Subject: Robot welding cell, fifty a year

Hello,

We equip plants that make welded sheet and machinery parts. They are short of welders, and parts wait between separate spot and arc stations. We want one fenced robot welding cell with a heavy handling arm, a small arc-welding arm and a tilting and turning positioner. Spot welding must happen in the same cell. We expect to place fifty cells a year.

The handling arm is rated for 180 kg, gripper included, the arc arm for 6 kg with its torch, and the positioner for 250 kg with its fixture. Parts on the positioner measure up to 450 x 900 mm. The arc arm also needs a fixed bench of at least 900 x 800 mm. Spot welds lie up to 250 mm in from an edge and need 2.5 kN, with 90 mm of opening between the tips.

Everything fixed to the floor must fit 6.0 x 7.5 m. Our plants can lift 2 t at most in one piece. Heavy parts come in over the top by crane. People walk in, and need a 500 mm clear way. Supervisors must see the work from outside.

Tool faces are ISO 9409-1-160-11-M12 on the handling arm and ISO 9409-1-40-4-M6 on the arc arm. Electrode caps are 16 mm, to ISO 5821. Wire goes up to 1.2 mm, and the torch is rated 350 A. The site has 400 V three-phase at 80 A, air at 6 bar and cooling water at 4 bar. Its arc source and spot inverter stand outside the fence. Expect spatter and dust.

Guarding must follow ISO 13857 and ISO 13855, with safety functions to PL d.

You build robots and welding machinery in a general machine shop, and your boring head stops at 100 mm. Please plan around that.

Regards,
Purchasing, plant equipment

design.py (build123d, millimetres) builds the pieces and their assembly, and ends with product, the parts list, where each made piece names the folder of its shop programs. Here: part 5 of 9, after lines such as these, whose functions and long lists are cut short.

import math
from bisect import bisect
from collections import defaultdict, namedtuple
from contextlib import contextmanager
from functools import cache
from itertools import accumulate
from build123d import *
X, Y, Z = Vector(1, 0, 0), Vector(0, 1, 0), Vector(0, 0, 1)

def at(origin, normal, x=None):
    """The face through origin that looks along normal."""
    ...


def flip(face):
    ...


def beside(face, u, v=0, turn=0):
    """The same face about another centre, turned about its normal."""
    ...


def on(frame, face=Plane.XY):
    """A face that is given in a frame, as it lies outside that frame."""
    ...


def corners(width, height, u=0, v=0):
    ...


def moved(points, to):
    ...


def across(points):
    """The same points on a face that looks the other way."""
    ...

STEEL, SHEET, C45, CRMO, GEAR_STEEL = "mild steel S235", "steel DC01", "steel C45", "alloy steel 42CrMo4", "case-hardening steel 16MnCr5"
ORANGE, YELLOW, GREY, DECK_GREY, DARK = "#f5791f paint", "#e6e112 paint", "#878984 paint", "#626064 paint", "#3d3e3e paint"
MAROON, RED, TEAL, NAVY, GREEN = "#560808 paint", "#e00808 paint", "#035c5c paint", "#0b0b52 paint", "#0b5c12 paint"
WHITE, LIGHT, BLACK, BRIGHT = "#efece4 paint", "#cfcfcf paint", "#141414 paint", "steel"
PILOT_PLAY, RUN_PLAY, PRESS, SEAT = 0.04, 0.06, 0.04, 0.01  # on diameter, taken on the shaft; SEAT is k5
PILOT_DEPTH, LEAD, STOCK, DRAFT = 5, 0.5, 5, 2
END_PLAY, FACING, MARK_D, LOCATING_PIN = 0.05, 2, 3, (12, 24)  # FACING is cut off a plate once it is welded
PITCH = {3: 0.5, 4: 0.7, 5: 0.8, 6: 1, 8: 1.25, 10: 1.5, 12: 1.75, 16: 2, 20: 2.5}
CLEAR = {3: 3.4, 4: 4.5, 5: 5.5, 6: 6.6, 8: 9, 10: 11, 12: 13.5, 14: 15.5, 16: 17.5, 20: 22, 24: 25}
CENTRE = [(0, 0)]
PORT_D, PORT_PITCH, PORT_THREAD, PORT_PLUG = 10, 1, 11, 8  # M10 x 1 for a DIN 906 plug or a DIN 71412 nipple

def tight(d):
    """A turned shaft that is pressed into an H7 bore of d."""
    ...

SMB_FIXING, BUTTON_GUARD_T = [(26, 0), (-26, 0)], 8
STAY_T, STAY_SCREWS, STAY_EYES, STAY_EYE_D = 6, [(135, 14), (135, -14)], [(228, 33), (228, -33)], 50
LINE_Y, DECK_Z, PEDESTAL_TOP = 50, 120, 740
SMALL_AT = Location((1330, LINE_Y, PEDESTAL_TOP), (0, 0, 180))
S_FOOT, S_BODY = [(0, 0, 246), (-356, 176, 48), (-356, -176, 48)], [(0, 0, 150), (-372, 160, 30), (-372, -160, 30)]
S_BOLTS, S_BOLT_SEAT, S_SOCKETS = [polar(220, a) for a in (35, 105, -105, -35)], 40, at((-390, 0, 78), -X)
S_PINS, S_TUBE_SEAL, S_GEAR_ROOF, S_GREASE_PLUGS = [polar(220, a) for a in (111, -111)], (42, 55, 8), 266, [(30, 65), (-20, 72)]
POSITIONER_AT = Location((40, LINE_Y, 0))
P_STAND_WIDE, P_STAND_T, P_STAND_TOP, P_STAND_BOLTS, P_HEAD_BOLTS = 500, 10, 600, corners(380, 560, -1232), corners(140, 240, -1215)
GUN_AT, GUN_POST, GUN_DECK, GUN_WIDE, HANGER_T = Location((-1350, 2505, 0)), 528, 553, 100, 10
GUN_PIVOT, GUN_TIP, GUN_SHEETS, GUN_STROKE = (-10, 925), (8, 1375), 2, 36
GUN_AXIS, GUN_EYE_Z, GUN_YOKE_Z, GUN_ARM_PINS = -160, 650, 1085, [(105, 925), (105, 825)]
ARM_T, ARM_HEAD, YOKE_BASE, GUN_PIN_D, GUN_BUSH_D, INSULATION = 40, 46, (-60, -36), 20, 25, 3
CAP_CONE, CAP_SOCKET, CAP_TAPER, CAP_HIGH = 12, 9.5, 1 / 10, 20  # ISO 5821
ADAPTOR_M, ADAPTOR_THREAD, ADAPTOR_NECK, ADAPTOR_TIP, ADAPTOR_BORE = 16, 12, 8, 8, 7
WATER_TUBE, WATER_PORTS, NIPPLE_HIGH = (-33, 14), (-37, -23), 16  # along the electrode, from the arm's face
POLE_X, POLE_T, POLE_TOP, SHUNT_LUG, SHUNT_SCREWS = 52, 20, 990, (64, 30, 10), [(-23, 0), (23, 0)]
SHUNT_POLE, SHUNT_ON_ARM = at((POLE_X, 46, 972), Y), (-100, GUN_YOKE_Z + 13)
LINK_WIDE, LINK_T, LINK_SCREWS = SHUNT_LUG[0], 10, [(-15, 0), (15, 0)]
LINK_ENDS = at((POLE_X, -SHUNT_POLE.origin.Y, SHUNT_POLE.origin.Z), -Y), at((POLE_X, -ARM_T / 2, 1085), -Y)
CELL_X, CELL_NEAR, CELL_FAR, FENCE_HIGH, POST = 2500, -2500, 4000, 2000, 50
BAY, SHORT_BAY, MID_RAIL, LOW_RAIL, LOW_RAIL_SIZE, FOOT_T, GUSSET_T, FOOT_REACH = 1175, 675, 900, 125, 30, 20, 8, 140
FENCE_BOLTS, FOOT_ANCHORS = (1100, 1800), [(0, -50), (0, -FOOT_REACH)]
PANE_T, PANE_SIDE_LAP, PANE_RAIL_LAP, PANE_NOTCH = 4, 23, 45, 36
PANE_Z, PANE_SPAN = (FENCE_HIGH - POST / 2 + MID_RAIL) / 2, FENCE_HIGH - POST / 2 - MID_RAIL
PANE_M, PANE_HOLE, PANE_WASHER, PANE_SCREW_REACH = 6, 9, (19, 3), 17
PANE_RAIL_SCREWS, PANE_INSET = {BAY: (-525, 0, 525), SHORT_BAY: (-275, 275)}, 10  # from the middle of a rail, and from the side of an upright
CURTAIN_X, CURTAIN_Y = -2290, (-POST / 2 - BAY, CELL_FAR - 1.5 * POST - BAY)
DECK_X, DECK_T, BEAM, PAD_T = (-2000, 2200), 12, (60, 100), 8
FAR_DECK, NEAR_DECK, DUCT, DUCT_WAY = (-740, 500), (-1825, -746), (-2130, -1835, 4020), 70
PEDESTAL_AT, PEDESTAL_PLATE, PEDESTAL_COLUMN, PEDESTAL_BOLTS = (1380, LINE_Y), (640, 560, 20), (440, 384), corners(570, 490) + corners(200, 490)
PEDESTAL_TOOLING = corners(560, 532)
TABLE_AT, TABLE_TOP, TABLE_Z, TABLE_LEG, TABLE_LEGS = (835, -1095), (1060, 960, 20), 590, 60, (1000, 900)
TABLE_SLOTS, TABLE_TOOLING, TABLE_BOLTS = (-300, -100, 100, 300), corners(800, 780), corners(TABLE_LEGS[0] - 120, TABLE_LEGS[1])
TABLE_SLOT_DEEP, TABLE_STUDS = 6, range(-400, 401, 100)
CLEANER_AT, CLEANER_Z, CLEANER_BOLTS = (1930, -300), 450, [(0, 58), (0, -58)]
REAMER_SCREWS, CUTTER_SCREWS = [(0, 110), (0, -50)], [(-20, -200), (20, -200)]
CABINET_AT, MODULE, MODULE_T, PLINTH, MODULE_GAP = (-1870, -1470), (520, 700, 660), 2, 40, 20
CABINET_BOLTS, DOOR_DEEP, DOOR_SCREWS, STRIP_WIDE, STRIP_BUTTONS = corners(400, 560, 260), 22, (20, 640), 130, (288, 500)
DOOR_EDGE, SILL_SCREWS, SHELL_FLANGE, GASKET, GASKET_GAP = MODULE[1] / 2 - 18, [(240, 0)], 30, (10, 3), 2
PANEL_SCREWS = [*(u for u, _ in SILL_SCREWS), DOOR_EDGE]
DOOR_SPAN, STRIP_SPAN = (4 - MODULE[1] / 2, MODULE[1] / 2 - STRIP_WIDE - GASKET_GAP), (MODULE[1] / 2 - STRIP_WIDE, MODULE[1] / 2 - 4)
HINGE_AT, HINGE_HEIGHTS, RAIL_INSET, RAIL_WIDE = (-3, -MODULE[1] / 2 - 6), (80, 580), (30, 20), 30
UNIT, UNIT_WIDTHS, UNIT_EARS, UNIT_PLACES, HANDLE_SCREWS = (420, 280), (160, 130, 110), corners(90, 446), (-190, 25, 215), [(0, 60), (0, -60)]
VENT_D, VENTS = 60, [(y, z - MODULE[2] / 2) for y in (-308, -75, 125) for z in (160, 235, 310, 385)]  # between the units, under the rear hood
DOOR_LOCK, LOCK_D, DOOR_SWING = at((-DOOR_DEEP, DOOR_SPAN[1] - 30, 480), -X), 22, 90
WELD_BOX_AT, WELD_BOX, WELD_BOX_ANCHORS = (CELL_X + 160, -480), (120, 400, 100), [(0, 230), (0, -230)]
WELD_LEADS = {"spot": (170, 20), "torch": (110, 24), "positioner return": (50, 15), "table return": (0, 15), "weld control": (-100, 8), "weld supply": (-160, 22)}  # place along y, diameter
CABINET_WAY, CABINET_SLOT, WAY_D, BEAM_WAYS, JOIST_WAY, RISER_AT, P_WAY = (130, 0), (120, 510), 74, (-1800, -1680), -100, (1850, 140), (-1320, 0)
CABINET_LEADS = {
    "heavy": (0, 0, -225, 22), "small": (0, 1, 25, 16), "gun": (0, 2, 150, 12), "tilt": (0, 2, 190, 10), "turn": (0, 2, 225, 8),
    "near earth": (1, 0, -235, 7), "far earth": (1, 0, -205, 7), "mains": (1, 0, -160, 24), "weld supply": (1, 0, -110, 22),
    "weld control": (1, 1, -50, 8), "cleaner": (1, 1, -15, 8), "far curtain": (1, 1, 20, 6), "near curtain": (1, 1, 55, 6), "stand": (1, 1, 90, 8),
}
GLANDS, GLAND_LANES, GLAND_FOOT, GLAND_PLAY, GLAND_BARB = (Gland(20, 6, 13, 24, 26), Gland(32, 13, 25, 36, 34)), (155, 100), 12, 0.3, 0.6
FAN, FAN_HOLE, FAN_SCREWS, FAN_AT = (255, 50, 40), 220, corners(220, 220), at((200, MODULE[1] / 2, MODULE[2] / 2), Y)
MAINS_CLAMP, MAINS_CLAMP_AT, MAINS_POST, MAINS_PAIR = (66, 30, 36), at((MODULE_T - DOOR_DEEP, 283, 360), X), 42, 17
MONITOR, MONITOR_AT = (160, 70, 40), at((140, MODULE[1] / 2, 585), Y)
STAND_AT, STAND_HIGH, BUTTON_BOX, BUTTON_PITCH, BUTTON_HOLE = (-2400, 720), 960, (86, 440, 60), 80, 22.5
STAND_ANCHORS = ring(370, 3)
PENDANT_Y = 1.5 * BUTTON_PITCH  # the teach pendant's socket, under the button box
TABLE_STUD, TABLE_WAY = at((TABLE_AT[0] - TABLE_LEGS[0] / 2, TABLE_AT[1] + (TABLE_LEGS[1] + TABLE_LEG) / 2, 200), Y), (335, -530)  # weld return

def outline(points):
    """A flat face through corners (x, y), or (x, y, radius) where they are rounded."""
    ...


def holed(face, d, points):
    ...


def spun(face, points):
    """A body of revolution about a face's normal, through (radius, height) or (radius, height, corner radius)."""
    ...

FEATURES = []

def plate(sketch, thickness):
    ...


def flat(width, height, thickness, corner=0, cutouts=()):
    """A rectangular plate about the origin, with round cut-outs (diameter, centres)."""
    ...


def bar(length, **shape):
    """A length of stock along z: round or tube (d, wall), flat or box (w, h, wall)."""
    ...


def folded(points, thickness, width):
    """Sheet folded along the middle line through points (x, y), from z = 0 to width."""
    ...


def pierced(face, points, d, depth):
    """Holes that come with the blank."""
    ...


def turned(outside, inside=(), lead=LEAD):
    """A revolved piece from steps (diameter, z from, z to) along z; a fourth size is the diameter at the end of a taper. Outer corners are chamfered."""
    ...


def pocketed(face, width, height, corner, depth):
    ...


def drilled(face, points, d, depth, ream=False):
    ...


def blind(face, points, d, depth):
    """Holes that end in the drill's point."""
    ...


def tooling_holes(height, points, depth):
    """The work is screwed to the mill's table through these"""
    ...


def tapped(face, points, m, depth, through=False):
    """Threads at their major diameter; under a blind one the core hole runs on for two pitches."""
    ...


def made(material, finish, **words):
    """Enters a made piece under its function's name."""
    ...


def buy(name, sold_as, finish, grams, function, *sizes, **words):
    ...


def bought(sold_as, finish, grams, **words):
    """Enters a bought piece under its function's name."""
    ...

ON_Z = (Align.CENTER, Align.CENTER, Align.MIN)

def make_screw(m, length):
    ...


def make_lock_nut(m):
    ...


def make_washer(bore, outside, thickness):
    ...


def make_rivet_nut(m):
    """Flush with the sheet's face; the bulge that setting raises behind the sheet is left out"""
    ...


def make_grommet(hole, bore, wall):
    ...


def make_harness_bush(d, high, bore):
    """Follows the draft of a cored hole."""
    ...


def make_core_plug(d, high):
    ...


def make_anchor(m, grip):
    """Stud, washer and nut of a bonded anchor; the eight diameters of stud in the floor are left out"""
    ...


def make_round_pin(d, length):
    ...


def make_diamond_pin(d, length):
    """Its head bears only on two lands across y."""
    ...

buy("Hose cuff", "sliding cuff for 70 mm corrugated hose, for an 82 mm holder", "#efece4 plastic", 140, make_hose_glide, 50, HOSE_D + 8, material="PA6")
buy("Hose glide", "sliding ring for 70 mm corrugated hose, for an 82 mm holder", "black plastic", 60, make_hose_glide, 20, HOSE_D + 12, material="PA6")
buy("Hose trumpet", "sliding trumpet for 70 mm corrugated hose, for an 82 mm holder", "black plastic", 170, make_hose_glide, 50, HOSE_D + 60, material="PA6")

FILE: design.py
def electrode_seat(side):
    """The inner face of an arm's head, in the arm's plate; side is 1 for the fixed arm and -1 for the moving one."""
    return at((GUN_TIP[0] + side * (GUN_SHEETS / 2 + CAP_HIGH + ADAPTOR_NECK), GUN_TIP[1], ARM_T / 2), X * -side)


def water_ports(side):
    return [at(electrode_seat(side).offset(along).origin - Z * (ARM_T / 2), -Z) for along in WATER_PORTS]


def arm_head(side):
    """Water comes in at the outer port, runs through the tube against the inside of the cap, and back round the tube to the inner port"""
    seat, (inlet, outlet) = electrode_seat(side), WATER_PORTS
    tapped(seat, CENTRE, ADAPTOR_M, ADAPTOR_THREAD + 1)
    blind(seat, CENTRE, ADAPTOR_BORE, 3 - outlet)
    blind(seat, CENTRE, 5.1, 3 - inlet)
    for port in water_ports(side):
        blind(port, CENTRE, 4.5, ARM_T / 2)
        tapped(port, CENTRE, 8, 9)


@made("copper", "copper")
def make_gun_fixed_arm():
    """Two pins hold its tail between the hangers. 3 kN at the tip bend it with 70 MPa over the link's pad."""
    (x, high), (_, low), (face, tip_z, _), pad = *GUN_ARM_PINS, electrode_seat(1).origin, LINK_ENDS[1].origin.Z
    back = [(x + 30, low - 28, 26), (x + 30, high + 40, 8), (166, 975, 12), (166, 1025, 12), (122, 1075, 40), (115, 1265, 60), (face + ARM_HEAD, tip_z - 30, 20), (face + ARM_HEAD, tip_z + 18, 10)]
    throat = [(face, tip_z + 18, 4), (face, tip_z - 18, 4), (52, 1340, 10), (85, 1255, 40), (80, pad + 15, 15), (18, pad + 15, 8), (18, pad - 25, 8), (x - 30, 1000, 30), (x - 30, low - 28, 26)]
    with BuildPart() as arm:
        plate(outline(back + throat), ARM_T)
        drilled(Plane.XY.offset(ARM_T), GUN_ARM_PINS, GUN_BUSH_D, ARM_T, ream=True)
        tapped(at((POLE_X, pad, ARM_T), Z), LINK_SCREWS, 8, 18)
        arm_head(1)
    return arm.part


@made("copper", "copper")
def make_gun_moving_arm():
    """Arm and lever in one plate."""
    (x, low), (face, tip_z, _), end = GUN_PIVOT, electrode_seat(-1).origin, GUN_AXIS - 28
    throat = [(x + 32, low - 32, 30), (x + 32, 960, 40), (6, 1020, 40), (6, 1290, 60), (face, tip_z - 30, 20), (face, tip_z + 40, 6)]
    back = [(face - ARM_HEAD, tip_z + 40, 20), (face - ARM_HEAD, 1300, 200), (-56, GUN_YOKE_Z + 28, 30), (end, GUN_YOKE_Z + 28, 27), (end, GUN_YOKE_Z - 28, 27),
            (-125, GUN_YOKE_Z - 28, 12), (x - 32, 950, 40), (x - 32, low - 32, 30)]
    with BuildPart() as arm:
        plate(outline(throat + back), ARM_T)
        drilled(Plane.XY.offset(ARM_T), [GUN_PIVOT, (GUN_AXIS, GUN_YOKE_Z)], GUN_BUSH_D, ARM_T, ream=True)
        tapped(at((*SHUNT_ON_ARM, 0), -Z), SHUNT_SCREWS, 8, 18)
        arm_head(-1)
    return arm.part


@made("phenolic laminate", "#6b4a26 plastic")
def make_gun_bush():
    """Bearing, spacer and insulator in one: it keeps the weld current out of the pins, the frame and the roller screw. It bears 22 MPa at most"""
    with BuildPart() as bush:
        turned([(tight(GUN_BUSH_D), 0.5, ARM_T / 2), (36, ARM_T / 2, GUN_WIDE / 2 - 0.2)], [(GUN_PIN_D + RUN_PLAY, 0.5, GUN_WIDE / 2 - 0.2)])
    return bush.part


@made(CRMO, BRIGHT)
def make_gun_pin():
    """Quenched and tempered, with a ground shank. A washer and a screw keep it in."""
    length = GUN_WIDE + 2 * HANGER_T
    with BuildPart() as pin:
        turned([(GUN_PIN_D - PILOT_PLAY, -length, 0), (30, 0, 6)])
        tapped(flip(Plane.XY.offset(-length)), CENTRE, 10, 26)
    return pin.part


@bought("push-in fitting M8 for 8 mm water hose, nickel-plated brass, with sealed thread", "brass", 12,
        threads=[{"male": True, "d": 8, "pitch": PITCH[8], "from": [0, 0, 0], "to": [0, 0, -8]}])
def make_water_nipple():
    with BuildPart() as nipple:
        turned([(8, -8, 0), (13, 0, NIPPLE_HIGH)], [(5, -8, NIPPLE_HIGH)], lead=0)
    return nipple.part


@bought("threaded electrode adaptor M16 for caps to ISO 5821, hardened CuCrZr (ISO 5182 A2/2), with sealed thread", "copper", 35,
        threads=[{"male": True, "d": ADAPTOR_M, "pitch": PITCH[ADAPTOR_M], "from": [0, 0, 0], "to": [0, 0, -ADAPTOR_THREAD]}])
def make_electrode_adaptor():
    """A wearing part. At 3 kN the cap squeezes its cone with 130 MPa, against a proof stress of 380."""
    cone = lambda z: CAP_CONE + PRESS - (z - ADAPTOR_NECK) * CAP_TAPER
    collar, end = ADAPTOR_NECK - 2, ADAPTOR_NECK + ADAPTOR_TIP
    with BuildPart() as adaptor:
        turned([(ADAPTOR_M, -ADAPTOR_THREAD, collar), (cone(collar), collar, end, cone(end))], lead=0)
        with BuildSketch():
            RegularPolygon(11, 6, major_radius=False)
        extrude(amount=collar)
        pierced(Plane.XY.offset(end), CENTRE, ADAPTOR_BORE, end + ADAPTOR_THREAD)
    return adaptor.part


@made("copper", "copper")
def make_water_tube():
    with BuildPart() as tube:
        bar(WATER_TUBE[1] - WATER_TUBE[0], d=5, wall=0.5)
    return tube.part


@bought("electrode cap ISO 5821 B0 16 x 20, CuCrZr", "copper", None, material="copper")
def make_electrode_cap():
    with BuildPart() as cap:
        turned([(16, 0, CAP_HIGH - 3), (16, CAP_HIGH - 3, CAP_HIGH, 6)], [(CAP_CONE, 0, CAP_SOCKET, CAP_CONE - CAP_SOCKET * CAP_TAPER), (0, CAP_SOCKET, CAP_HIGH)], lead=0)
    return cap.part


# ================================================================ Fence
def pane_nut_holes(face, points, wall):
    """For the panes' rivet nuts; drilled through a template once the panel is welded"""
    drilled(face, points, PANE_M + 2, wall)
    FEATURES[-1]["kind"] = "nut hole"


def upright_nut_holes(foot):
    """For a pane on either side."""
    pane_nut_holes(at((0, -POST / 2, PANE_Z - foot), -Y), [(hand * (POST / 2 - PANE_INSET), 0) for hand in (1, -1)], 3)


def rail_nut_holes(width):
    pane_nut_holes(at((-POST / 2, 0, width / 2), -X, Z), [(u, 0) for u in PANE_RAIL_SCREWS[width]], 2)


@made(STEEL, YELLOW)
def make_fence_post():
    with BuildPart() as post:
        bar(FENCE_HIGH - FOOT_T, w=POST, h=POST, wall=3)
        for way in (X, -Y):
            drilled(at(way * (POST / 2), way), [(0, z - FOOT_T) for z in FENCE_BOLTS], 16, POST)
        upright_nut_holes(FOOT_T)
    return post.part


@made(STEEL, BRIGHT)
def make_post_sleeve():
    """Carries a bolt's pull through a hollow post"""
    with BuildPart() as sleeve:
        bar(POST, d=15, wall=2)
    return sleeve.part


@made(STEEL, YELLOW)
def make_fence_mullion():
    with BuildPart() as mullion:
        bar(FENCE_HIGH - LOW_RAIL + LOW_RAIL_SIZE / 2, w=POST, h=POST, wall=3)
        upright_nut_holes(LOW_RAIL - LOW_RAIL_SIZE / 2)
    return mullion.part


@made(STEEL, YELLOW)
def make_fence_rail():
    with BuildPart() as rail:
        bar(BAY, w=POST, h=POST, wall=2)
        rail_nut_holes(BAY)
    return rail.part


@made(STEEL, YELLOW)
def make_fence_short_rail():
    with BuildPart() as rail:
        bar(SHORT_BAY, w=POST, h=POST, wall=2)
        rail_nut_holes(SHORT_BAY)
    return rail.part


@made(STEEL, YELLOW)
def make_fence_low_rail():
    with BuildPart() as rail:
        bar(BAY, w=LOW_RAIL_SIZE, h=LOW_RAIL_SIZE, wall=2)
    return rail.part


@made(STEEL, YELLOW)
def make_fence_short_low_rail():
    with BuildPart() as rail:
        bar(SHORT_BAY, w=LOW_RAIL_SIZE, h=LOW_RAIL_SIZE, wall=2)
    return rail.part


INFILL = (LOW_RAIL + LOW_RAIL_SIZE / 2, MID_RAIL - POST / 2)


@made(SHEET, GREY)
def make_fence_sheet():
    with BuildPart() as sheet:
        flat(BAY, INFILL[1] - INFILL[0], 1.5)
    return sheet.part


@made(SHEET, GREY)
def make_fence_short_sheet():
    with BuildPart() as sheet:
        flat(SHORT_BAY, INFILL[1] - INFILL[0], 1.5)
    return sheet.part


def pane_screws(width):
    """In the top rail, the middle rail, the first upright and the second."""
    return [[(u, hand * PANE_SPAN / 2) for u in PANE_RAIL_SCREWS[width]] for hand in (1, -1)] + [[(hand * (width / 2 + PANE_INSET), 0)] for hand in (-1, 1)]


def glazing(width, notched=False):
    """UV-absorbing polycarbonate, whose wide holes let it grow with warmth. The notches clear the washers of the corner bolts, either way up."""
    low, high = sorted(abs(z - PANE_Z) for z in FENCE_BOLTS)
    with BuildSketch() as blank:
        RectangleRounded(width + 2 * PANE_SIDE_LAP, PANE_SPAN - POST + 2 * PANE_RAIL_LAP, 5)
        if notched:
            with Locations(*corners(width + POST, low + high)):
                SlotCenterToCenter(high - low, PANE_NOTCH, rotation=90, mode=Mode.SUBTRACT)
    plate(blank.sketch, PANE_T)
    drilled(Plane.XY.offset(PANE_T), sum(pane_screws(width), []), PANE_HOLE, PANE_T)


@made("PC", "clear")
def make_fence_pane():
    with BuildPart() as pane:
        glazing(BAY, notched=True)
    return pane.part


@made("PC", "clear")
def make_fence_short_pane():
    with BuildPart() as pane:
        glazing(SHORT_BAY)
    return pane.part


@bought("button head screw M6 x 20 with polyamide locking patch and captive 19 mm steel and EPDM washer", "zinc steel", None, material=STEEL,
        threads=[{"male": True, "d": PANE_M, "pitch": PITCH[PANE_M], "from": [0, 0, 0], "to": [0, 0, -PANE_SCREW_REACH]}])
def make_pane_screw():
    """Driven dry, and only until its rubber washer is snug, so that the pane can slide under it"""
    d, thick = PANE_WASHER
    top = thick + 3.3
    with BuildPart() as screw:
        turned([(PANE_M, -PANE_SCREW_REACH, 0), (d, 0, thick), (10.5, thick, thick + 1), (10.5, thick + 1, top, 6)], lead=0)
        with BuildSketch(Plane.XY.offset(top)):
            RegularPolygon(2, 6, major_radius=False)
        extrude(amount=-2.5, mode=Mode.SUBTRACT)
    return screw.part


@made(STEEL, YELLOW)
def make_fence_foot():
    with BuildPart() as foot:
        with BuildSketch() as blank:
            add(outline([(-POST / 2, POST / 2), (-POST / 2, -FOOT_REACH - 25, 8), (POST / 2, -FOOT_REACH - 25, 8), (POST / 2, POST / 2)]))
            with Locations(*FOOT_ANCHORS, *CENTRE):
                Circle(CLEAR[12] / 2, mode=Mode.SUBTRACT)
        plate(blank.sketch, FOOT_T)
    return foot.part


@made(STEEL, YELLOW)
def make_fence_gusset():
    with BuildPart() as gusset:
        plate(outline([(0, 0), (90, 0), (90, 10), (10, 110), (0, 110)]), GUSSET_T)
    return gusset.part


@bought("ribbed plug for square tube 50 x 3", "#e6e112 plastic", 14, material="LDPE")
def make_post_plug():
    with BuildPart() as plug:
        extrude(outline([(*p, 6) for p in corners(POST, POST)]), 3, dir=Z)
        extrude(outline([(*p, 3) for p in corners(POST - 6, POST - 6)]), 14, dir=-Z)
    return plug.part


@made(STEEL, YELLOW)
def make_curtain_arm():
    reach = CURTAIN_X + CELL_X - POST
    with BuildPart() as arm:
        plate(holed(outline([(-reach, -20), (20, -20, 8), (20, 20, 8), (-reach, 20)]), CLEAR[10], CENTRE), GUSSET_T)
    return arm.part


@bought("safety light curtain bar, type 4, 14 mm resolution, 24 V 5 W, two channels", YELLOW, 1500)
def make_light_curtain():
    with BuildPart() as curtain:
        with Locations((0, 0, 300)):
            Box(24, 28, 1560, align=ON_Z)
        tapped(at((-12, 0, 0), -X), [(0, -z) for z in FENCE_BOLTS], 10, 19)
    return curtain.part


# ================================================================ Platform, pedestal and table
def deck(edges, *ways):
    """ways: middle, length and width of each opening for cables"""
    with BuildSketch() as blank:
        add(outline([(DECK_X[0], edges[0]), (DECK_X[1], edges[0]), (DECK_X[1], edges[1]), (DECK_X[0], edges[1])]))
        for middle, length, width in ways:
            with Locations(*middle):
                RectangleRounded(length, width, 25, mode=Mode.SUBTRACT)
    plate(blank.sketch, DECK_T)
    tapped(Plane.XY.offset(DECK_T), [p for p in deck_holes() if edges[0] < p[1] < edges[1]], 12, DECK_T, through=True)


def deck_holes():
    return (moved(PEDESTAL_BOLTS, PEDESTAL_AT) + moved(P_STAND_BOLTS, tuple(POSITIONER_AT.position)) + moved(TABLE_BOLTS, TABLE_AT)
            + moved(CLEANER_BOLTS, CLEANER_AT) + moved(CABINET_BOLTS, CABINET_AT))


@made(STEEL, DECK_GREY)
def make_far_deck():
    with BuildPart() as piece:
        deck(FAR_DECK, ([RISER_AT, TABLE_WAY, *moved([P_WAY], tuple(POSITIONER_AT.position))], WAY_D, WAY_D))
    return piece.part


@made(STEEL, DECK_GREY)
def make_near_deck():
    with BuildPart() as piece:
        deck(NEAR_DECK, (moved([CABINET_WAY], CABINET_AT), *CABINET_SLOT))
    return piece.part


@made(STEEL, DECK_GREY)
def make_deck_beam():
    with BuildPart() as beam:
        bar(DECK_X[1] - DECK_X[0], w=BEAM[0], h=BEAM[1], wall=4)
        drilled(at((BEAM[0] / 2, 0, 0), X), [(0, x - DECK_X[0]) for x in BEAM_WAYS], WAY_D, BEAM[0])  # hole-sawn cable ways
    return beam.part


@made(STEEL, DECK_GREY)
def make_far_joist():
    with BuildPart() as joist:
        bar(FAR_DECK[1] - FAR_DECK[0] - 2 * BEAM[0], w=BEAM[0], h=BEAM[1], wall=4)
        drilled(at((BEAM[0] / 2, 0, 0), X), [(0, JOIST_WAY - FAR_DECK[0] - BEAM[0])], WAY_D, BEAM[0])  # hole-sawn cable way
    return joist.part


@made(STEEL, DECK_GREY)
def make_near_joist():
    with BuildPart() as joist:
        bar(NEAR_DECK[1] - NEAR_DECK[0] - 2 * BEAM[0], w=BEAM[0], h=BEAM[1], wall=4)
    return joist.part


@made(STEEL, DECK_GREY)
def make_deck_pad():
    with BuildPart() as pad:
        flat(180, BEAM[0], PAD_T, 6, [(CLEAR[16], [(62, 0)])])
    return pad.part


@made(STEEL, DECK_GREY)
def make_cable_duct():
    with BuildPart() as duct:
        folded([(DUCT[1], 0), (DUCT[1], DECK_Z - 1.5), (DUCT[0], DECK_Z - 1.5), (DUCT[0], 1.5), (DUCT[0] - 50, 1.5)], 3, DUCT[2] / 2 - 2)
        pierced(at((DUCT[0] - 28, 0, 0), -Y), [(0, 200), (0, DUCT[2] / 2 - 200)], CLEAR[12], 3)
        pierced(at((DUCT[1] + 1.5, PAD_T + BEAM[1] / 2, BEAM_WAYS[0] - DECK_X[0]), X), CENTRE, DUCT_WAY, 3)  # way of the mains lead and the welders' leads
    return duct.part


@made(STEEL, MAROON)
def make_pedestal_foot():
    with BuildPart() as foot:
        flat(*PEDESTAL_PLATE, 4, [(200, CENTRE)])
        drilled(Plane.XY.offset(PEDESTAL_PLATE[2]), PEDESTAL_BOLTS, CLEAR[12], PEDESTAL_PLATE[2])
    return foot.part


@made(STEEL, MAROON)
def make_pedestal_top():
    thickness = PEDESTAL_PLATE[2]
    foot = beside(Plane.XY.offset(thickness), SMALL_AT.position.X - PEDESTAL_AT[0], 0, 180)
    with BuildPart() as top:
        flat(*PEDESTAL_PLATE[:2], thickness + FACING, 4, [(200, CENTRE)])
        tooling_holes(thickness + FACING, PEDESTAL_TOOLING, thickness + FACING)
        pocketed(Plane.XY.offset(thickness + FACING), PEDESTAL_PLATE[0] + 40, 2 * S_FOOT[0][2] + 8, 11, FACING)  # seat of the arm
        tapped(foot, S_BOLTS, 16, thickness, through=True)
        drilled(foot, S_PINS, LOCATING_PIN[0], thickness, ream=True)
    return top.part


@made(STEEL, "#3a0505 paint")
def make_pedestal_half():
    x, y = PEDESTAL_COLUMN[0] / 2, PEDESTAL_COLUMN[1] / 2
    with BuildPart() as half:
        folded([(x, 0), (x, y), (-x, y), (-x, 0)], 8, PEDESTAL_TOP - DECK_Z - 2 * PEDESTAL_PLATE[2])
    return half.part


@made(STEEL, "#4b4c4c paint")
def make_table_top():
    """Its face is masked and stays bare, for the weld current."""
    with BuildPart() as top:
        flat(*TABLE_TOP, 4)
        tooling_holes(TABLE_TOP[2], TABLE_TOOLING, TABLE_TOP[2])
        for y in TABLE_SLOTS:
            pocketed(at((0, y, TABLE_TOP[2]), Z), TABLE_TOP[0] + 30, 14, 6, TABLE_SLOT_DEEP)
        tapped(flip(Plane.XY), [(x, y) for x in TABLE_STUDS for y in TABLE_SLOTS], 12, TABLE_TOP[2] - TABLE_SLOT_DEEP, through=True)  # for clamp studs
    return top.part


@made(STEEL, DARK)
def make_table_leg():
    with BuildPart() as leg:
        bar(TABLE_Z - TABLE_TOP[2] - DECK_Z - PAD_T, w=TABLE_LEG, h=TABLE_LEG, wall=4)
    return leg.part


@made(STEEL, DARK)
def make_table_long_rail():
    with BuildPart() as rail:
        bar(TABLE_LEGS[0] - TABLE_LEG, w=POST, h=POST, wall=3)
    return rail.part


@made(STEEL, DARK)
def make_table_short_rail():
    with BuildPart() as rail:
        bar(TABLE_LEGS[1] - TABLE_LEG, w=POST, h=POST, wall=3)
    return rail.part


@made(STEEL, DARK)
def make_table_foot():
    with BuildPart() as foot:
        flat(120, 70, PAD_T, 6, [(CLEAR[12], [(35, 0), (-25, 0)])])
    return foot.part


@bought("weld-on return stud M12 with 36 mm foot, nut, washers and 70 mm2 ring lug", "zinc steel", 90, material=STEEL)
def make_return_stud():
    with BuildPart() as stud:
        turned([(36, 0, 6), (22, 6, 22), (12, 22, 28)], lead=0)
    return stud.part


@bought("workpiece: steel vessel", RED, None, material=STEEL, prop=True)
def make_workpiece_vessel():
    with BuildPart() as vessel:
        turned([(220, 0, 358)], [(210, 0, 350), (0, 350, 358)], lead=2)
    return vessel.part


@bought("workpiece: bearing bracket with four bosses", WHITE, None, material=STEEL, prop=True)
def make_workpiece_bracket():
    feet, middle = corners(140, 170), Plane.XZ.offset(-70)
    with BuildPart() as bracket:
        flat(150, 180, 14, 20)
        for spot in feet:
            add(spun(at((*spot, 0), Z), [(0, 0), (28, 0), (26, 44, 6), (0, 44)]))
        extrude(middle * outline([(-52, 14), (52, 14), (30, 96, 28), (-30, 96, 28)]), 140, dir=-Y)
        add(spun(at((0, 0, 48), X), [(0, -88), (22, -88, 4), (22, 88, 4), (0, 88)]))
        add(spun(Plane.XY, [(0, 90), (18, 90), (18, 116, 4), (0, 116)]))
        pierced(Plane.XY.offset(44), feet, CLEAR[16], 44)
        pierced(Plane.XZ.offset(70), [(0, 60)], 40, 140)
    return bracket.part


# ---------------------------------------------------------------- Torch service station
@made(STEEL, MAROON)
def make_cleaner_foot():
    with BuildPart() as foot:
        flat(140, 170, 12, 65, [(CLEAR[12], CLEANER_BOLTS)])
    return foot.part


@made(STEEL, MAROON)
def make_cleaner_post():
    with BuildPart() as post:
        bar(CLEANER_Z - DECK_Z - 24, w=POST, h=POST, wall=3)
    return post.part


@made(STEEL, MAROON)
def make_cleaner_hose_rest():
    with BuildPart() as rest:
        plate(outline([(0, -35), (330, -20, 30), (330, 95, 14), (300, 95, 14), (300, 25, 15), (0, 35)]), 20)
    return rest.part


@made(STEEL, MAROON)
def make_cleaner_shelf():
    with BuildPart() as shelf:
        plate(outline([(*p, 10) for p in corners(110, 580, 0, 40)]), 12)
        drilled(Plane.XY.offset(12), REAMER_SCREWS + CUTTER_SCREWS, CLEAR[8], 12)
    return shelf.part


@bought("torch cleaner with nozzle clamp, air reamer and sprayer, 24 V, 6 bar", "#9c0808 paint", 9000)
def make_torch_cleaner():
    """The housing of the air motor widens to a round head, where a cylinder presses the nozzle into a V block over the reamer. The sprayer's bottle stands behind."""
    axis, deck = at((0, 10, 0), Z), 270
    with BuildPart() as cleaner:
        extrude(outline([(*p, 12) for p in corners(100, 200, 0, 30)]), 24)
        loft([Plane.XY.offset(z) * outline([(*p, corner) for p in corners(wide, 160, 0, 10)]) for z, wide, corner in ((24, 100, 30), (170, 160, 60))])
        add(spun(axis, [(0, 170), (78, 170), (78, 180), (86, 180), (86, deck, 14), (0, deck)]))
        extrude(axis.offset(deck) * outline([(-34, -58, 6), (34, -58, 6), (34, -8), (20, -8), (0, -28), (-20, -8), (-34, -8)]), 36)
        add(spun(at((0, 10, deck + 12), Y), [(0, 22), (10, 22), (10, 40), (26, 40), (26, 104, 5), (0, 104)]))
        add(spun(at((58, -14, deck), Z), [(0, -4), (17, -4), (17, 44, 4), (8, 56), (0, 56)]))
        add(spun(at((-30, 118, 0), Z), [(0, 24), (36, 24, 6), (36, 160, 20), (16, 185), (16, 210), (0, 210)]))
        pierced(axis.offset(deck), CENTRE, 32, 60)
        add(spun(axis, [(0, deck - 60), (7, deck - 60), (7, deck - 8), (0, deck - 4)]))
        tapped(flip(Plane.XY), across(REAMER_SCREWS), 8, 16)
    return cleaner.part


@bought("pneumatic wire cutter 24 V, 6 bar", "#3a0505 paint", 3500)
def make_wire_cutter():
    """Valve foot, round cylinder, and the head with the slot of its shear."""
    with BuildPart() as cutter:
        with BuildSketch(at((0, -200, 0), Z)):
            RectangleRounded(70, 70, 12)
        extrude(amount=90)
        add(spun(at((0, -200, 0), Z), [(0, 90), (31, 90), (31, 290), (38, 296), (38, 400, 6), (0, 400)]))
        with Locations((-25, -200, 385)):
            Box(30, 12, 40, mode=Mode.SUBTRACT)
        pierced(Plane.XY.offset(400), [(12, -200)], 20, 30)
        tapped(flip(Plane.XY), across(CUTTER_SCREWS), 8, 16)
    return cutter.part


@bought("tool point gauge, light beam yoke 24 V", ORANGE, 800)
def make_tool_point_gauge():
    with BuildPart() as gauge:
        turned([(tight(20), -28, 0), (36, 0, 70)])
        extrude(Plane.YZ.offset(-12) * outline([(-10, 40), (-10, 8), (-44, 8), (-70, -40, 20), (-190, 30, 80), (-205, 270, 8), (-175, 270, 8), (-162, 50, 60), (-80, 0, 6), (-60, 40)]), 24, dir=X)
    return gauge.part


# ================================================================ Controller (origin at the middle of its front edge, x to the rear)
@made(STEEL, WHITE)
def make_cabinet_plinth():
    half = MODULE[1] / 2 - 2
    with BuildPart() as plinth:
        folded([(half - 40, PLINTH - 2), (half, PLINTH - 2), (half, 2), (half - 90, 2)], 4, MODULE[0])
        pierced(at((CABINET_BOLTS[0][1], 0, 0), -Y), [(0, CABINET_BOLTS[0][0]), (0, CABINET_BOLTS[1][0])], CLEAR[12], 4)
    return plinth.part


def panel_screws(*lines):
    """On the cabinet's front, at each y a screw near the floor and one near the roof."""
    return [(y, -z) for y in lines for z in DOOR_SCREWS]


@made(SHEET, "#d4d5d0 paint")
def make_cabinet_shell():
    deep, half, high, t = MODULE[0] - 1, MODULE[1] / 2 - 1, MODULE[2] - 2 * MODULE_T, MODULE_T
    with BuildPart() as shell:
        folded([(1, SHELL_FLANGE - half), (1, -half), (deep, -half), (deep, half), (1, half), (1, half - SHELL_FLANGE)], t, high)
        rear = at((MODULE[0], 0, high / 2), X)
        pierced(rear, [p for y in UNIT_PLACES for p in moved(UNIT_EARS, (y, 0))], 6, t)  # for rivet nuts
        pierced(rear, VENTS, VENT_D, t)
        pierced(at((0, 0, -t), -X), panel_screws(DOOR_EDGE), 6, t)
        fan, monitor = (on(Plane.XY.offset(-t), face) for face in (FAN_AT, MONITOR_AT))
        pierced(fan, CENTRE, FAN_HOLE, t)
        pierced(fan, FAN_SCREWS, CLEAR[4], t)
        pierced(monitor, SMB_FIXING, CLEAR[4], t)
    return shell.part


@made(SHEET, "#fbfbfb paint")
def make_cabinet_floor():
    with BuildPart() as floor:
        with BuildSketch() as blank:
            RectangleRounded(MODULE[0], MODULE[1], 4)
            with Locations((CABINET_WAY[0] - MODULE[0] / 2, 0)):
                RectangleRounded(*CABINET_SLOT, 25, mode=Mode.SUBTRACT)
        plate(blank.sketch, MODULE_T)
    return floor.part


def cabinet_glands():
    """Size and place of each lead's gland."""
    return [(next(size for size in GLANDS if d <= size.most), (GLAND_LANES[level], y)) for level, _, y, d in CABINET_LEADS.values()]


@made(SHEET, "#fbfbfb paint")
def make_cabinet_bottom():
    """Shuts the cabinet off from the room under the deck."""
    with BuildPart() as bottom:
        flat(MODULE[0], MODULE[1], MODULE_T, 4, [(size.m + GLAND_PLAY, [(x - MODULE[0] / 2, y)]) for size, (x, y) in cabinet_glands()])
    return bottom.part


def make_cable_gland(size):
    """Its slit foot snaps into the sheet. The cap closes its seal and its gripping fingers on the lead; it is drawn at its widest"""
    foot = [(size.m - 1, -GLAND_FOOT, -MODULE_T, size.m + 2 * GLAND_BARB), (size.m, -MODULE_T, 0)]
    with BuildPart() as gland:
        turned([*foot, (size.flats - 1, 0, size.high - 6), (size.flats - 1, size.high - 6, size.high, size.most + 4)], [(size.m - 3, -GLAND_FOOT, 8), (size.most, 8, size.high)], lead=0)
        with BuildSketch():
            with PolarLocations(0, 3, angular_range=180):
                Rectangle(size.flats, 3)
        extrude(amount=-GLAND_FOOT, mode=Mode.SUBTRACT)
        with BuildSketch(Plane.XY.offset(10)):
            RegularPolygon(size.flats / 2, 6, major_radius=False)
            Circle(size.most / 2, mode=Mode.SUBTRACT)
        extrude(amount=8)
    return gland.part


@bought("filter fan 24 V 40 W, 300 m3/h, IP55, with gasket, hinged louvre and fine filter mat", "#d4d5d0 plastic", 2000)
def make_cabinet_filter_fan():
    """Blows inward; the air passes between the units and leaves by twelve grilles, at 4 m/s. Each takes 1 kW away at 10 K"""
    size, out, inward = FAN
    with BuildPart() as fan:
        Box(size, size, out, align=ON_Z)
        chamfer(fan.edges().group_by(Axis.Z)[-1], 6)
        Cylinder(FAN_HOLE / 2 - 0.5, 2 * inward)
        pierced(Plane.XY.offset(out - 6), CENTRE, FAN_HOLE - 10, out + inward - 9)
        with GridLocations(0, 16, 1, 13):
            Box(FAN_HOLE - 10, 8, 3 * out, align=ON_Z, mode=Mode.SUBTRACT)
        with GridLocations(0, 12, 1, 12):
            Box(140, 8, 3 * inward - 40, mode=Mode.SUBTRACT)
        tapped(flip(Plane.XY), FAN_SCREWS, 4, 10)
    return fan.part


@made(STEEL, BLACK)
def make_mains_clamp_post():
    with BuildPart() as post:
        bar(MAINS_POST, d=25)
        tapped(Plane.XY.offset(MAINS_POST), CENTRE, 8, 17)
    return post.part


@bought("twin cable clamp DIN 3015-3 for two 24 mm leads, with cover plate", "black plastic", 70)
def make_mains_clamp():
    """Keeps the weight and pull of both mains leads off the main switch; its halves are drawn as one"""
    wide, long, high = MAINS_CLAMP
    with BuildPart() as clamp:
        Box(wide, long, high, align=ON_Z)
        pierced(at((0, long / 2, high / 2), Y), [(MAINS_PAIR, 0), (-MAINS_PAIR, 0)], CABINET_LEADS["mains"][3], long)
        pierced(Plane.XY.offset(high), CENTRE, 8.4, high)
    return clamp.part


@bought("safe zone monitor 24 V 15 W for six axes, category 3 PL d, with two-channel stop outputs", "zinc steel", 600)
def make_zone_monitor():  # one for each arm
    with BuildPart() as monitor:
        Box(*MONITOR, align=ON_Z)
        with Locations((-40, 0, MONITOR[2]), (40, 0, MONITOR[2])):
            Box(40, 20, 10, align=ON_Z)
        tapped(flip(Plane.XY), SMB_FIXING, 4, 10)
    return monitor.part

@made(SHEET, "#fbfbfb paint")
def make_cabinet_lid():
    with BuildPart() as lid:
        flat(MODULE[0], MODULE[1], MODULE_T, 4)
    return lid.part


def front_panel(low, high):
    """A shallow tray across the cabinet's front, from y = low to high; its edges press the gasket in by a third."""
    folded([(-GASKET_GAP, low + 1), (1 - DOOR_DEEP, low + 1), (1 - DOOR_DEEP, high - 1), (-GASKET_GAP, high - 1)], MODULE_T, MODULE[2])
    pierced(at((-DOOR_DEEP, 0, 0), -X), panel_screws(*(y for y in PANEL_SCREWS if low < y < high)), CLEAR[4], MODULE_T)


def panel_end(low, high):
    """Closes the top or the bottom of a tray."""
    front, t = MODULE_T - DOOR_DEEP, MODULE_T
    plate(outline([(-GASKET_GAP, low + t), (-GASKET_GAP, high - t), (front, high - t, t), (front, low + t, t)]), t)


@made(SHEET, "#d9d0c3 paint")
def make_cabinet_door():
    """Hangs on two hinges, and a quarter-turn lock draws it onto its gasket. It opens square, and passes the fence's rail by 2 mm."""
    with BuildPart() as door:
        front_panel(*DOOR_SPAN)
        pierced(at((-DOOR_DEEP, MODULE[1] / 2 - STRIP_WIDE - 50, MODULE[2] / 2), -X), HANDLE_SCREWS, CLEAR[6], MODULE_T)
        pierced(DOOR_LOCK, CENTRE, BUTTON_HOLE, MODULE_T)
    return door.part


DOOR_LATCH = "quarter-turn cabinet lock M22 with 8 mm square insert and 45 mm cam, IP65"


@bought(DOOR_LATCH, "chrome", 40, threads=[{"male": True, "d": LOCK_D, "pitch": 1, "from": [0, 0, 0], "to": [0, 0, -14]}])
def make_lock_housing():
    """The window in its collar lets the cam make a quarter turn."""
    with BuildPart() as housing:
        turned([(20, -DOOR_DEEP - 2, -14), (LOCK_D, -14, 0), (28, 0, 4, 25)], [(8, -DOOR_DEEP - 2, -8), (16, -8, 4)], lead=0)
        with Locations((-6, 6, GASKET_GAP - DOOR_DEEP + END_PLAY)):
            Box(20, 20, 10, align=(Align.MIN, Align.MAX, Align.MAX), mode=Mode.SUBTRACT)
    return housing.part


@bought(DOOR_LATCH, "zinc steel", 25)
def make_lock_cam():
    """Its ramp rides up behind the edge of the switch strip."""
    grip = GASKET_GAP - DOOR_DEEP
    with BuildPart() as cam:
        extrude(Plane.YZ * outline([(-6, grip - 4), (6, grip - 4), (6, grip - 2), (1, grip), (-6, grip)]), 45, dir=X)
        turned([(12, grip - 4, grip), (8 - RUN_PLAY, grip, -8), (15.8, -8, -5)], lead=0)
        with Locations((0, 0, -5)):
            Box(8, 8, 8, align=ON_Z)
    return cam.part


@bought("snap-in vent grille for a 60 mm hole, 65 % open", "#8d9096 plastic", None, material="PA6")
def make_vent_grille():
    with BuildPart() as grille:
        turned([(VENT_D - 1, -GLAND_FOOT, -MODULE_T, VENT_D + 2 * GLAND_BARB - GLAND_PLAY), (VENT_D - GLAND_PLAY, -MODULE_T, 0), (VENT_D + 6, 0, 2)], [(VENT_D - 4, -GLAND_FOOT, 2)], lead=0)
        with PolarLocations(0, 4, angular_range=180):
            Box(VENT_D + 6, 6, GLAND_FOOT, align=(Align.CENTER, Align.CENTER, Align.MAX), mode=Mode.SUBTRACT)
        with BuildSketch():
            with GridLocations(0, 7, 1, 7):
                Rectangle(VENT_D, 1.6)
            Circle(VENT_D / 2 - 1, mode=Mode.INTERSECT)
        extrude(amount=2)
    return grille.part


@made(SHEET, "#d9d0c3 paint")
def make_door_end():
    with BuildPart() as end:
        panel_end(*DOOR_SPAN)
    return end.part


@made(SHEET, BLACK)
def make_switch_strip_end():
    with BuildPart() as end:
        panel_end(*STRIP_SPAN)
    return end.part


@made(STEEL, "#d4d5d0 paint")
def make_cabinet_sill():
    """With the shell's flanges, one under the roof and one on the floor frame the front"""
    with BuildPart() as sill:
        flat(MODULE[1] - MODULE_T - 2 * SHELL_FLANGE, 2 * (DOOR_SCREWS[0] - MODULE_T), 6)
        tapped(Plane.XY.offset(6), SILL_SCREWS, 4, 6, through=True)
    return sill.part


SPONGE = "self-adhesive EPDM sponge strip 10 x 3"


@bought(SPONGE + ", 2.7 m", "black rubber", 12, material="foam")
def make_door_gasket():
    width, height = MODULE[1] - 1, MODULE[2]
    with BuildPart() as gasket:
        with BuildSketch():
            Rectangle(width, height)
            Rectangle(width - 2 * GASKET[0], height - 2 * GASKET[0], mode=Mode.SUBTRACT)
        extrude(amount=GASKET[1])
    return gasket.part


@bought(SPONGE + ", 0.65 m", "black rubber", 3, material="foam")
def make_seam_gasket():  # between door and switch strip
    with BuildPart() as gasket:
        Box(GASKET[0], MODULE[2] - 8, GASKET[1], align=ON_Z)
    return gasket.part


DOOR_HINGE = "weld-on lift-off hinge 60 x 10, steel, with a stop at 90 degrees"


@bought(DOOR_HINGE, BLACK, 30, material=STEEL)
def make_hinge_pin_half():
    with BuildPart() as half:
        turned([(10, -30, 0), (6 - RUN_PLAY, 0, 18)])
        Box(22, 6, 30, align=(Align.MIN, Align.MIN, Align.MAX))
        extrude(Plane.YZ * outline([(0, -14), (0, -1), (-6, -1), (-6, 12), (-13, 12), (-13, -14)]), 6, dir=X)
    return half.part


@bought(DOOR_HINGE, BLACK, 30, material=STEEL)
def make_hinge_barrel_half():
    with BuildPart() as half:
        turned([(10, 0, 30)])
        Box(14, 10, 30, align=(Align.MAX, Align.MIN, Align.MIN))
        pierced(flip(Plane.XY), CENTRE, 6, 20)
    return half.part


@made(SHEET, WHITE)
def make_cabinet_skirt():
    """Two of these close the way of the cables between the cabinet's floor and the deck"""
    x, y = ((size + MODULE_T) / 2 for size in CABINET_SLOT)
    with BuildPart() as skirt:
        folded([(x, MODULE_T / 2 - y), (x, y), (-x, y)], MODULE_T, PLINTH)
    return skirt.part


@bought("weld-on earth stud M6 with 25 mm foot, nut, toothed washer and ring lug", "zinc steel", 21, material=STEEL)
def make_earth_stud():
    with BuildPart() as stud:
        turned([(25, 0, 4), (12, 4, 9), (6, 9, 14)], lead=0)
    return stud.part


@made(STEEL, BLACK)
def make_door_spacer():
    """Carries a screw's pull from the switch strip to the shell's flange"""
    with BuildPart() as spacer:
        bar(DOOR_DEEP - MODULE_T, d=15, wall=5)
    return spacer.part


@made(SHEET, BLACK)
def make_cabinet_switch_strip():
    with BuildPart() as strip:
        front_panel(*STRIP_SPAN)
        pierced(at((-DOOR_DEEP, *STRIP_BUTTONS), -X), [(0, 0), (0, BUTTON_PITCH)], BUTTON_HOLE, MODULE_T)
    return strip.part


@made(SHEET, "#d4d5d0 paint")
def make_cabinet_fan_hood():
    with BuildPart() as piece:
        folded([(0, 420), (100, 400), (100, 0)], MODULE_T, MODULE[1] - 2 * MODULE_T - 8)
    return piece.part


@made(SHEET, "#d4d5d0 paint")
def make_fan_hood_side():
    with BuildPart() as side:
        plate(outline([(0, 0), (101, 0), (101, 401), (0, 421)]), MODULE_T)
    return side.part


@made(SHEET, "#fbfbfb paint")
def make_cabinet_ledge():
    with BuildPart() as ledge:
        folded([(0, 1), (-60, 1), (-60, 110), (0, 110)], MODULE_T, MODULE[1] - STRIP_WIDE - 16)
    return ledge.part


@made(STEEL, BLACK)
def make_cabinet_lifting_rail():
    with BuildPart() as rail:
        bar(MODULE[0] - 2 * RAIL_INSET[0], w=RAIL_WIDE, h=MODULE_GAP, wall=2)
    return rail.part


@made(STEEL, BLACK)
def make_cabinet_cross_rail():
    """With the lifting rails, two of these close the gap between the modules."""
    with BuildPart() as rail:
        bar(MODULE[1] - 2 * RAIL_INSET[1] - RAIL_WIDE, w=RAIL_WIDE, h=MODULE_GAP, wall=2)
    return rail.part


@bought("cabinet pull handle, 120 centres", "black plastic", 60)
def make_door_handle():
    with BuildPart() as handle:
        Box(26, 200, 22, align=ON_Z)
        chamfer(handle.edges().group_by(Axis.Z)[-1], 4)
        Box(26, 90, 24, mode=Mode.SUBTRACT)
        tapped(flip(Plane.XY), HANDLE_SCREWS, 6, 16)
    return handle.part


def make_cabinet_unit(width, height, depth):
    """A boxed unit with a row of plugs, screwed to the rear wall"""
    with BuildPart() as unit:
        Box(width, height, depth, align=ON_Z)
        with Locations(*[(0, v * height / 4, depth) for v in (-1, 0, 1)]):
            Box(width / 2, height / 8, 16, align=ON_Z)
        Box(width, height + 50, 3, align=ON_Z)
        pierced(Plane.XY.offset(3), UNIT_EARS, CLEAR[4], 3)
    return unit.part


def make_push_button(head_d, head_high):
    with BuildPart() as button:
        turned([(20, -42, -14), (22, -14, 0), (29, 0, 4), (head_d, 4, head_high - 3), (head_d, head_high - 3, head_high, head_d - 6)], lead=0)
    return button.part


MAIN_SWITCH = "lockable main switch, three poles 400 V 80 A, 22 mm centre fixing"


@bought(MAIN_SWITCH, "black plastic", 220)
def make_main_switch_block():
    """The contact block, which is pushed onto the handle's stem behind the panel"""
    with BuildPart() as contacts:
        with Locations((0, 0, -90)):
            Box(52, 64, 62, align=ON_Z)
        pierced(Plane.XY.offset(-28), CENTRE, 20 - PRESS, 14)
    return contacts.part


@bought("keyed 17-pole panel socket 22 mm with cap, IP65, 24 V 2 A, for a teach pendant", "black plastic", 40, threads=[{"male": True, "d": 22, "pitch": 1, "from": [0, 0, 0], "to": [0, 0, -10]}])
def make_pendant_socket():
    with BuildPart() as socket:
        turned([(20, -18, -10), (22, -10, 0), (29, 0, 4), (25, 4, 18)], lead=0)
    return socket.part


@bought("ring nut M22 x 1 of a panel button", "black plastic", 3, threads=[{"male": False, "d": 22, "pitch": 1, "from": [0, 0, 0], "to": [0, 0, 6]}])
def make_button_nut():
    with BuildPart() as nut:
        turned([(29, 0, 6)], [(22, 0, 6)], lead=0)
    return nut.part


@bought("welders' connection box 400 V 63 A, IP54: fused CEE outlets for the arc source and the spot inverter, their control socket, three 70 mm2 weld sockets, "
        "the 500 V socket and a gas coupling", LIGHT, 6000)
def make_weld_connection_box():
    """The site's arc source and spot inverter stand outside the fence in cases of their own, and are plugged in here"""
    deep, long, high = WELD_BOX
    with BuildPart() as box:
        Box(*WELD_BOX, align=ON_Z)
        chamfer(box.edges().group_by(Axis.Z)[-1], 4)
        flat(deep, long + 120, 3, 6, [(CLEAR[12], WELD_BOX_ANCHORS)])
        for y, d in WELD_LEADS.values():
            with Locations(at((-deep / 2, y, high / 2), -X), at((deep / 2, y, high / 2), X)):
                Cylinder(d / 2 + 10, 20, align=ON_Z)
            pierced(at((deep / 2 + 20, y, high / 2), X), CENTRE, d, 20)
    return box.part


# ---------------------------------------------------------------- Button stand
@made(STEEL, "#660808 paint")
def make_stand_disc():
    with BuildPart() as disc:
        with BuildSketch() as blank:
            Circle(220)
            Circle(15, mode=Mode.SUBTRACT)
            with Locations(*STAND_ANCHORS):
                Circle(CLEAR[12] / 2, mode=Mode.SUBTRACT)
        plate(blank.sketch, FOOT_T)
    return disc.part


@made(STEEL, "#08083a paint")
def make_stand_tube():
    with BuildPart() as tube:
        bar(STAND_HIGH - FOOT_T, d=50, wall=3)
        drilled(at((25, 0, 45 - FOOT_T), X), CENTRE, 14, 5)  # cable entry
    return tube.part


def lid_screws():
    return [(hand * (BUTTON_BOX[1] / 2 - 15), 0) for hand in (1, -1)]


@made(SHEET, WHITE)
def make_button_tray():
    wide, half, top = BUTTON_BOX[0] - 9, BUTTON_BOX[1] / 2 - 1, BUTTON_BOX[2] - 3
    with BuildPart() as tray:
        folded([(24 - half, top), (-half, top), (-half, 1), (half, 1), (half, top), (half - 24, top)], 2, wide)
        pierced(at((0, 2, wide / 2), Y), CENTRE, 30, 2)
        pierced(at((PENDANT_Y, 2, wide / 2), Y), CENTRE, BUTTON_HOLE, 2)
        pierced(at((0, top + 1, wide / 2), Y), lid_screws(), 6, 2)  # for rivet nuts
    return tray.part


@made(SHEET, WHITE)
def make_button_lid():
    half, long, high = BUTTON_BOX[0] / 2 - 1, BUTTON_BOX[1], BUTTON_BOX[2]
    top = at((0, high, long / 2), Y, Z)
    with BuildPart() as lid:
        folded([(half, 0), (half, high - 1), (-half, high - 1), (-half, 0)], 2, long)
        pierced(top, [(k * BUTTON_PITCH, 0) for k in range(-2, 3)], BUTTON_HOLE, 2)
        pierced(top, lid_screws(), CLEAR[4], 2)
    return lid.part


# ================================================================ Assembly, step by step
PLACES, BODIES, ORDER = defaultdict(list), defaultdict(list, cell=[]), [[]]
JOINS, JOINTS, COUPLES, DRIVES, LOOPS, SPRINGS, STOPS, CABLES, MOUNTED = [], [], [], [], [], [], [], [], []
CELL = "cell"


def xyz(vector):
    return [round(v, 5) for v in vector]


def shifted(frame, x=0, y=0, z=0):
    return on(frame, at((x, y, z), Z))


def step(entries, way=None, travel=0):
    """One step of the order: (piece, place, body) for each copy that goes in, and the way that they come from."""
    names = []
    for name, place, owner in entries:
        PLACES[name].append(place.location)
        names.append(f"{name}-{len(PLACES[name])}")
        BODIES[owner].append(names[-1])
    ORDER[-1].append({"put": list(names), **({"from": xyz(way), "travel": travel} if way is not None else {})})
    return names


def join(copy, **others):
    for kind, partners in others.items():
        JOINS.extend([copy, partner, kind] for partner in ([partners] if isinstance(partners, str) else partners))


def put_all(name, places, owner, way=None, travel=0, **joined):
    names = step([(name, place, owner) for place in places], way, travel)
    for copy in names:
        join(copy, **joined)
    return names


def put(name, place, owner, way=None, travel=0, **joined):
    return put_all(name, [place], owner, way, travel, **joined)[0]


def lay(name, face, owner, travel=60, **joined):
    """Puts a piece on a face, from the side to which the face looks."""
    return put(name, face, owner, face.z_dir, travel, **joined)


@contextmanager
def aside(name, way, travel):
    ORDER.append([])
    yield
    steps = ORDER.pop()
    ORDER[-1] += [{"group": name, "steps": steps}, {"put": ["@" + name], **({"from": xyz(way), "travel": travel} if ORDER[-1] else {})}]


def screws(seat, points, m, length, owner, travel=0):
    """Grade 12.9, tightened to torque with medium thread locker, which also seals the holes that open into a gear room."""
    name = buy(f"Screw M{m}x{length}", f"ISO4762 M{m}x{length}", "blackened steel", None, make_screw, m, length)
    return put_all(name, [beside(seat, *p) for p in points], owner, seat.z_dir, travel or length + 2)


def lock_nut(m):
    return buy(f"Lock nut M{m}", f"ISO7040 M{m}", "zinc steel", None, make_lock_nut, m)


def reached_from(side):
    """What went in last comes in from the side first, as something stands over its place."""
    last = ORDER[-1][-1]
    last["path"] = [xyz(Vector(last.pop("from")) * last.pop("travel")), xyz(side)]


def outward(seat, point):
    return (beside(seat, *point).origin - seat.origin).normalized() * 200


def single_screws(seat, points, *sizes, fanned=True):
    for u, v in points:
        screws(seat, [(u, v)], *sizes)
        reached_from(outward(seat, (u * fanned, v)))


def anchors(seat, points, m, held, overhung=False):
    grip = round(seat.origin.Z)
    name = buy(f"Floor anchor M{m} for {grip}", f"bonded floor anchor M{m} with washer and nut", "zinc steel", None, make_anchor, m, grip, material=STEEL)
    MOUNTED.extend(held)
    for point in points:
        MOUNTED.append(lay(name, beside(seat, *point), CELL, grip + 7 * m))
        if overhung:
            reached_from(outward(seat, (0, point[1])))


def tool_flange(name, place, face, points, d, length, owner):
    """Its pin, pressed in on the bench, clocks a tool that the flange's pilot centres."""
    pin = buy(f"Diamond pin {d}", f"hardened and ground diamond locating pin {d} x {length}", BRIGHT, None, make_diamond_pin, d, length, material=GEAR_STEEL)
    with aside(f"{owner} unit", place.z_dir, 20):
        flange = put(name, place, owner)
        lay(pin, beside(face, *points[0]).offset(-length / 2), owner, length + 2, press=flange)


def locating_pins(face, points, owner, seat):
    """A round pin and a diamond pin, which lie on a line along y."""
    d, length = LOCATING_PIN
    for point, (kind, maker) in zip(points, (("Round", make_round_pin), ("Diamond", make_diamond_pin))):
        name = buy(f"{kind} pin {d}", f"hardened and ground {kind.lower()} locating pin {d} x {length}", BRIGHT, None, maker, d, length, material=GEAR_STEEL)
        lay(name, beside(face, *point, 90).offset(-length / 2), owner, length + 2, press=seat)


def washers(face, points, standard, m, outside, thickness, owner):
    name = buy(f"Washer M{m}", f"large washer {standard}, for M{m}", "zinc steel", None, make_washer, CLEAR[m], outside, thickness, material=STEEL)
    put_all(name, [beside(face, *p) for p in points], owner, face.z_dir, 20)
    return face.offset(thickness)


def rivet_nuts(face, points, m, owner, sheet):
    name = buy(f"Rivet nut M{m}", f"knurled steel rivet nut M{m} with flush head", "zinc steel", None, make_rivet_nut, m, material=STEEL)
    put_all(name, [beside(face, *p) for p in points], owner, face.z_dir, 540, crimp=sheet)


def grommet(face, hole, bore, wall, owner, seat):
    name = buy(f"Grommet {hole}", f"slit rubber grommet for a {hole} mm hole", "black rubber", None, make_grommet, hole, bore, wall, material="rubber CR")
    lay(name, face, owner, 20, snap=seat)


def harness_bushes(arm, frame, holes, walls, core, high, bore, seat):
    d = round(core[0] + 2 * core[1] * math.tan(math.radians(DRAFT)) + 1, 1)
    name = buy(f"{arm.capitalize()} harness grommet", f"slit conical rubber grommet {d:.0f} x {bore}", "black rubber", None, make_harness_bush, d, high, bore, material="rubber CR")
    put_all(name, [shifted(frame, *p, z) for p, z in zip(holes, walls)], f"{arm} lower arm", frame.z_dir, 120, press=seat)


def grease_plugs(frame, ports, owner):
    for face, _ in ports:
        lay("Grease plug", on(frame, face).offset(-1), owner, PORT_THREAD + 1)


def core_plugs(faces, d, high, owner, seat):
    """Each face looks into a cored hole."""
    name = buy(f"Core plug {d}", f"conical rubber plug {d} x {high}", "black rubber", None, make_core_plug, d, high, material="rubber NBR")
    put_all(name, faces, owner, -faces[0].z_dir, 2 * high, press=seat)


def harness_stay(arm, face, bores):
    owner, top = f"{arm} frame", face.offset(STAY_T)
    stay = lay("Harness stay", face, owner, 30)
    screws(top, STAY_SCREWS, 8, 20, owner)
    for eye, bore in zip(STAY_EYES, bores):
        name = buy(f"Harness clamp {bore}", f"slit clamping grommet with cable tie, for a {bore} mm bundle in a {STAY_EYE_D} mm hole", "black rubber", None,
                   make_grommet, STAY_EYE_D, bore, STAY_T, material="rubber CR")
        lay(name, beside(top, *eye), owner, 20, snap=stay)
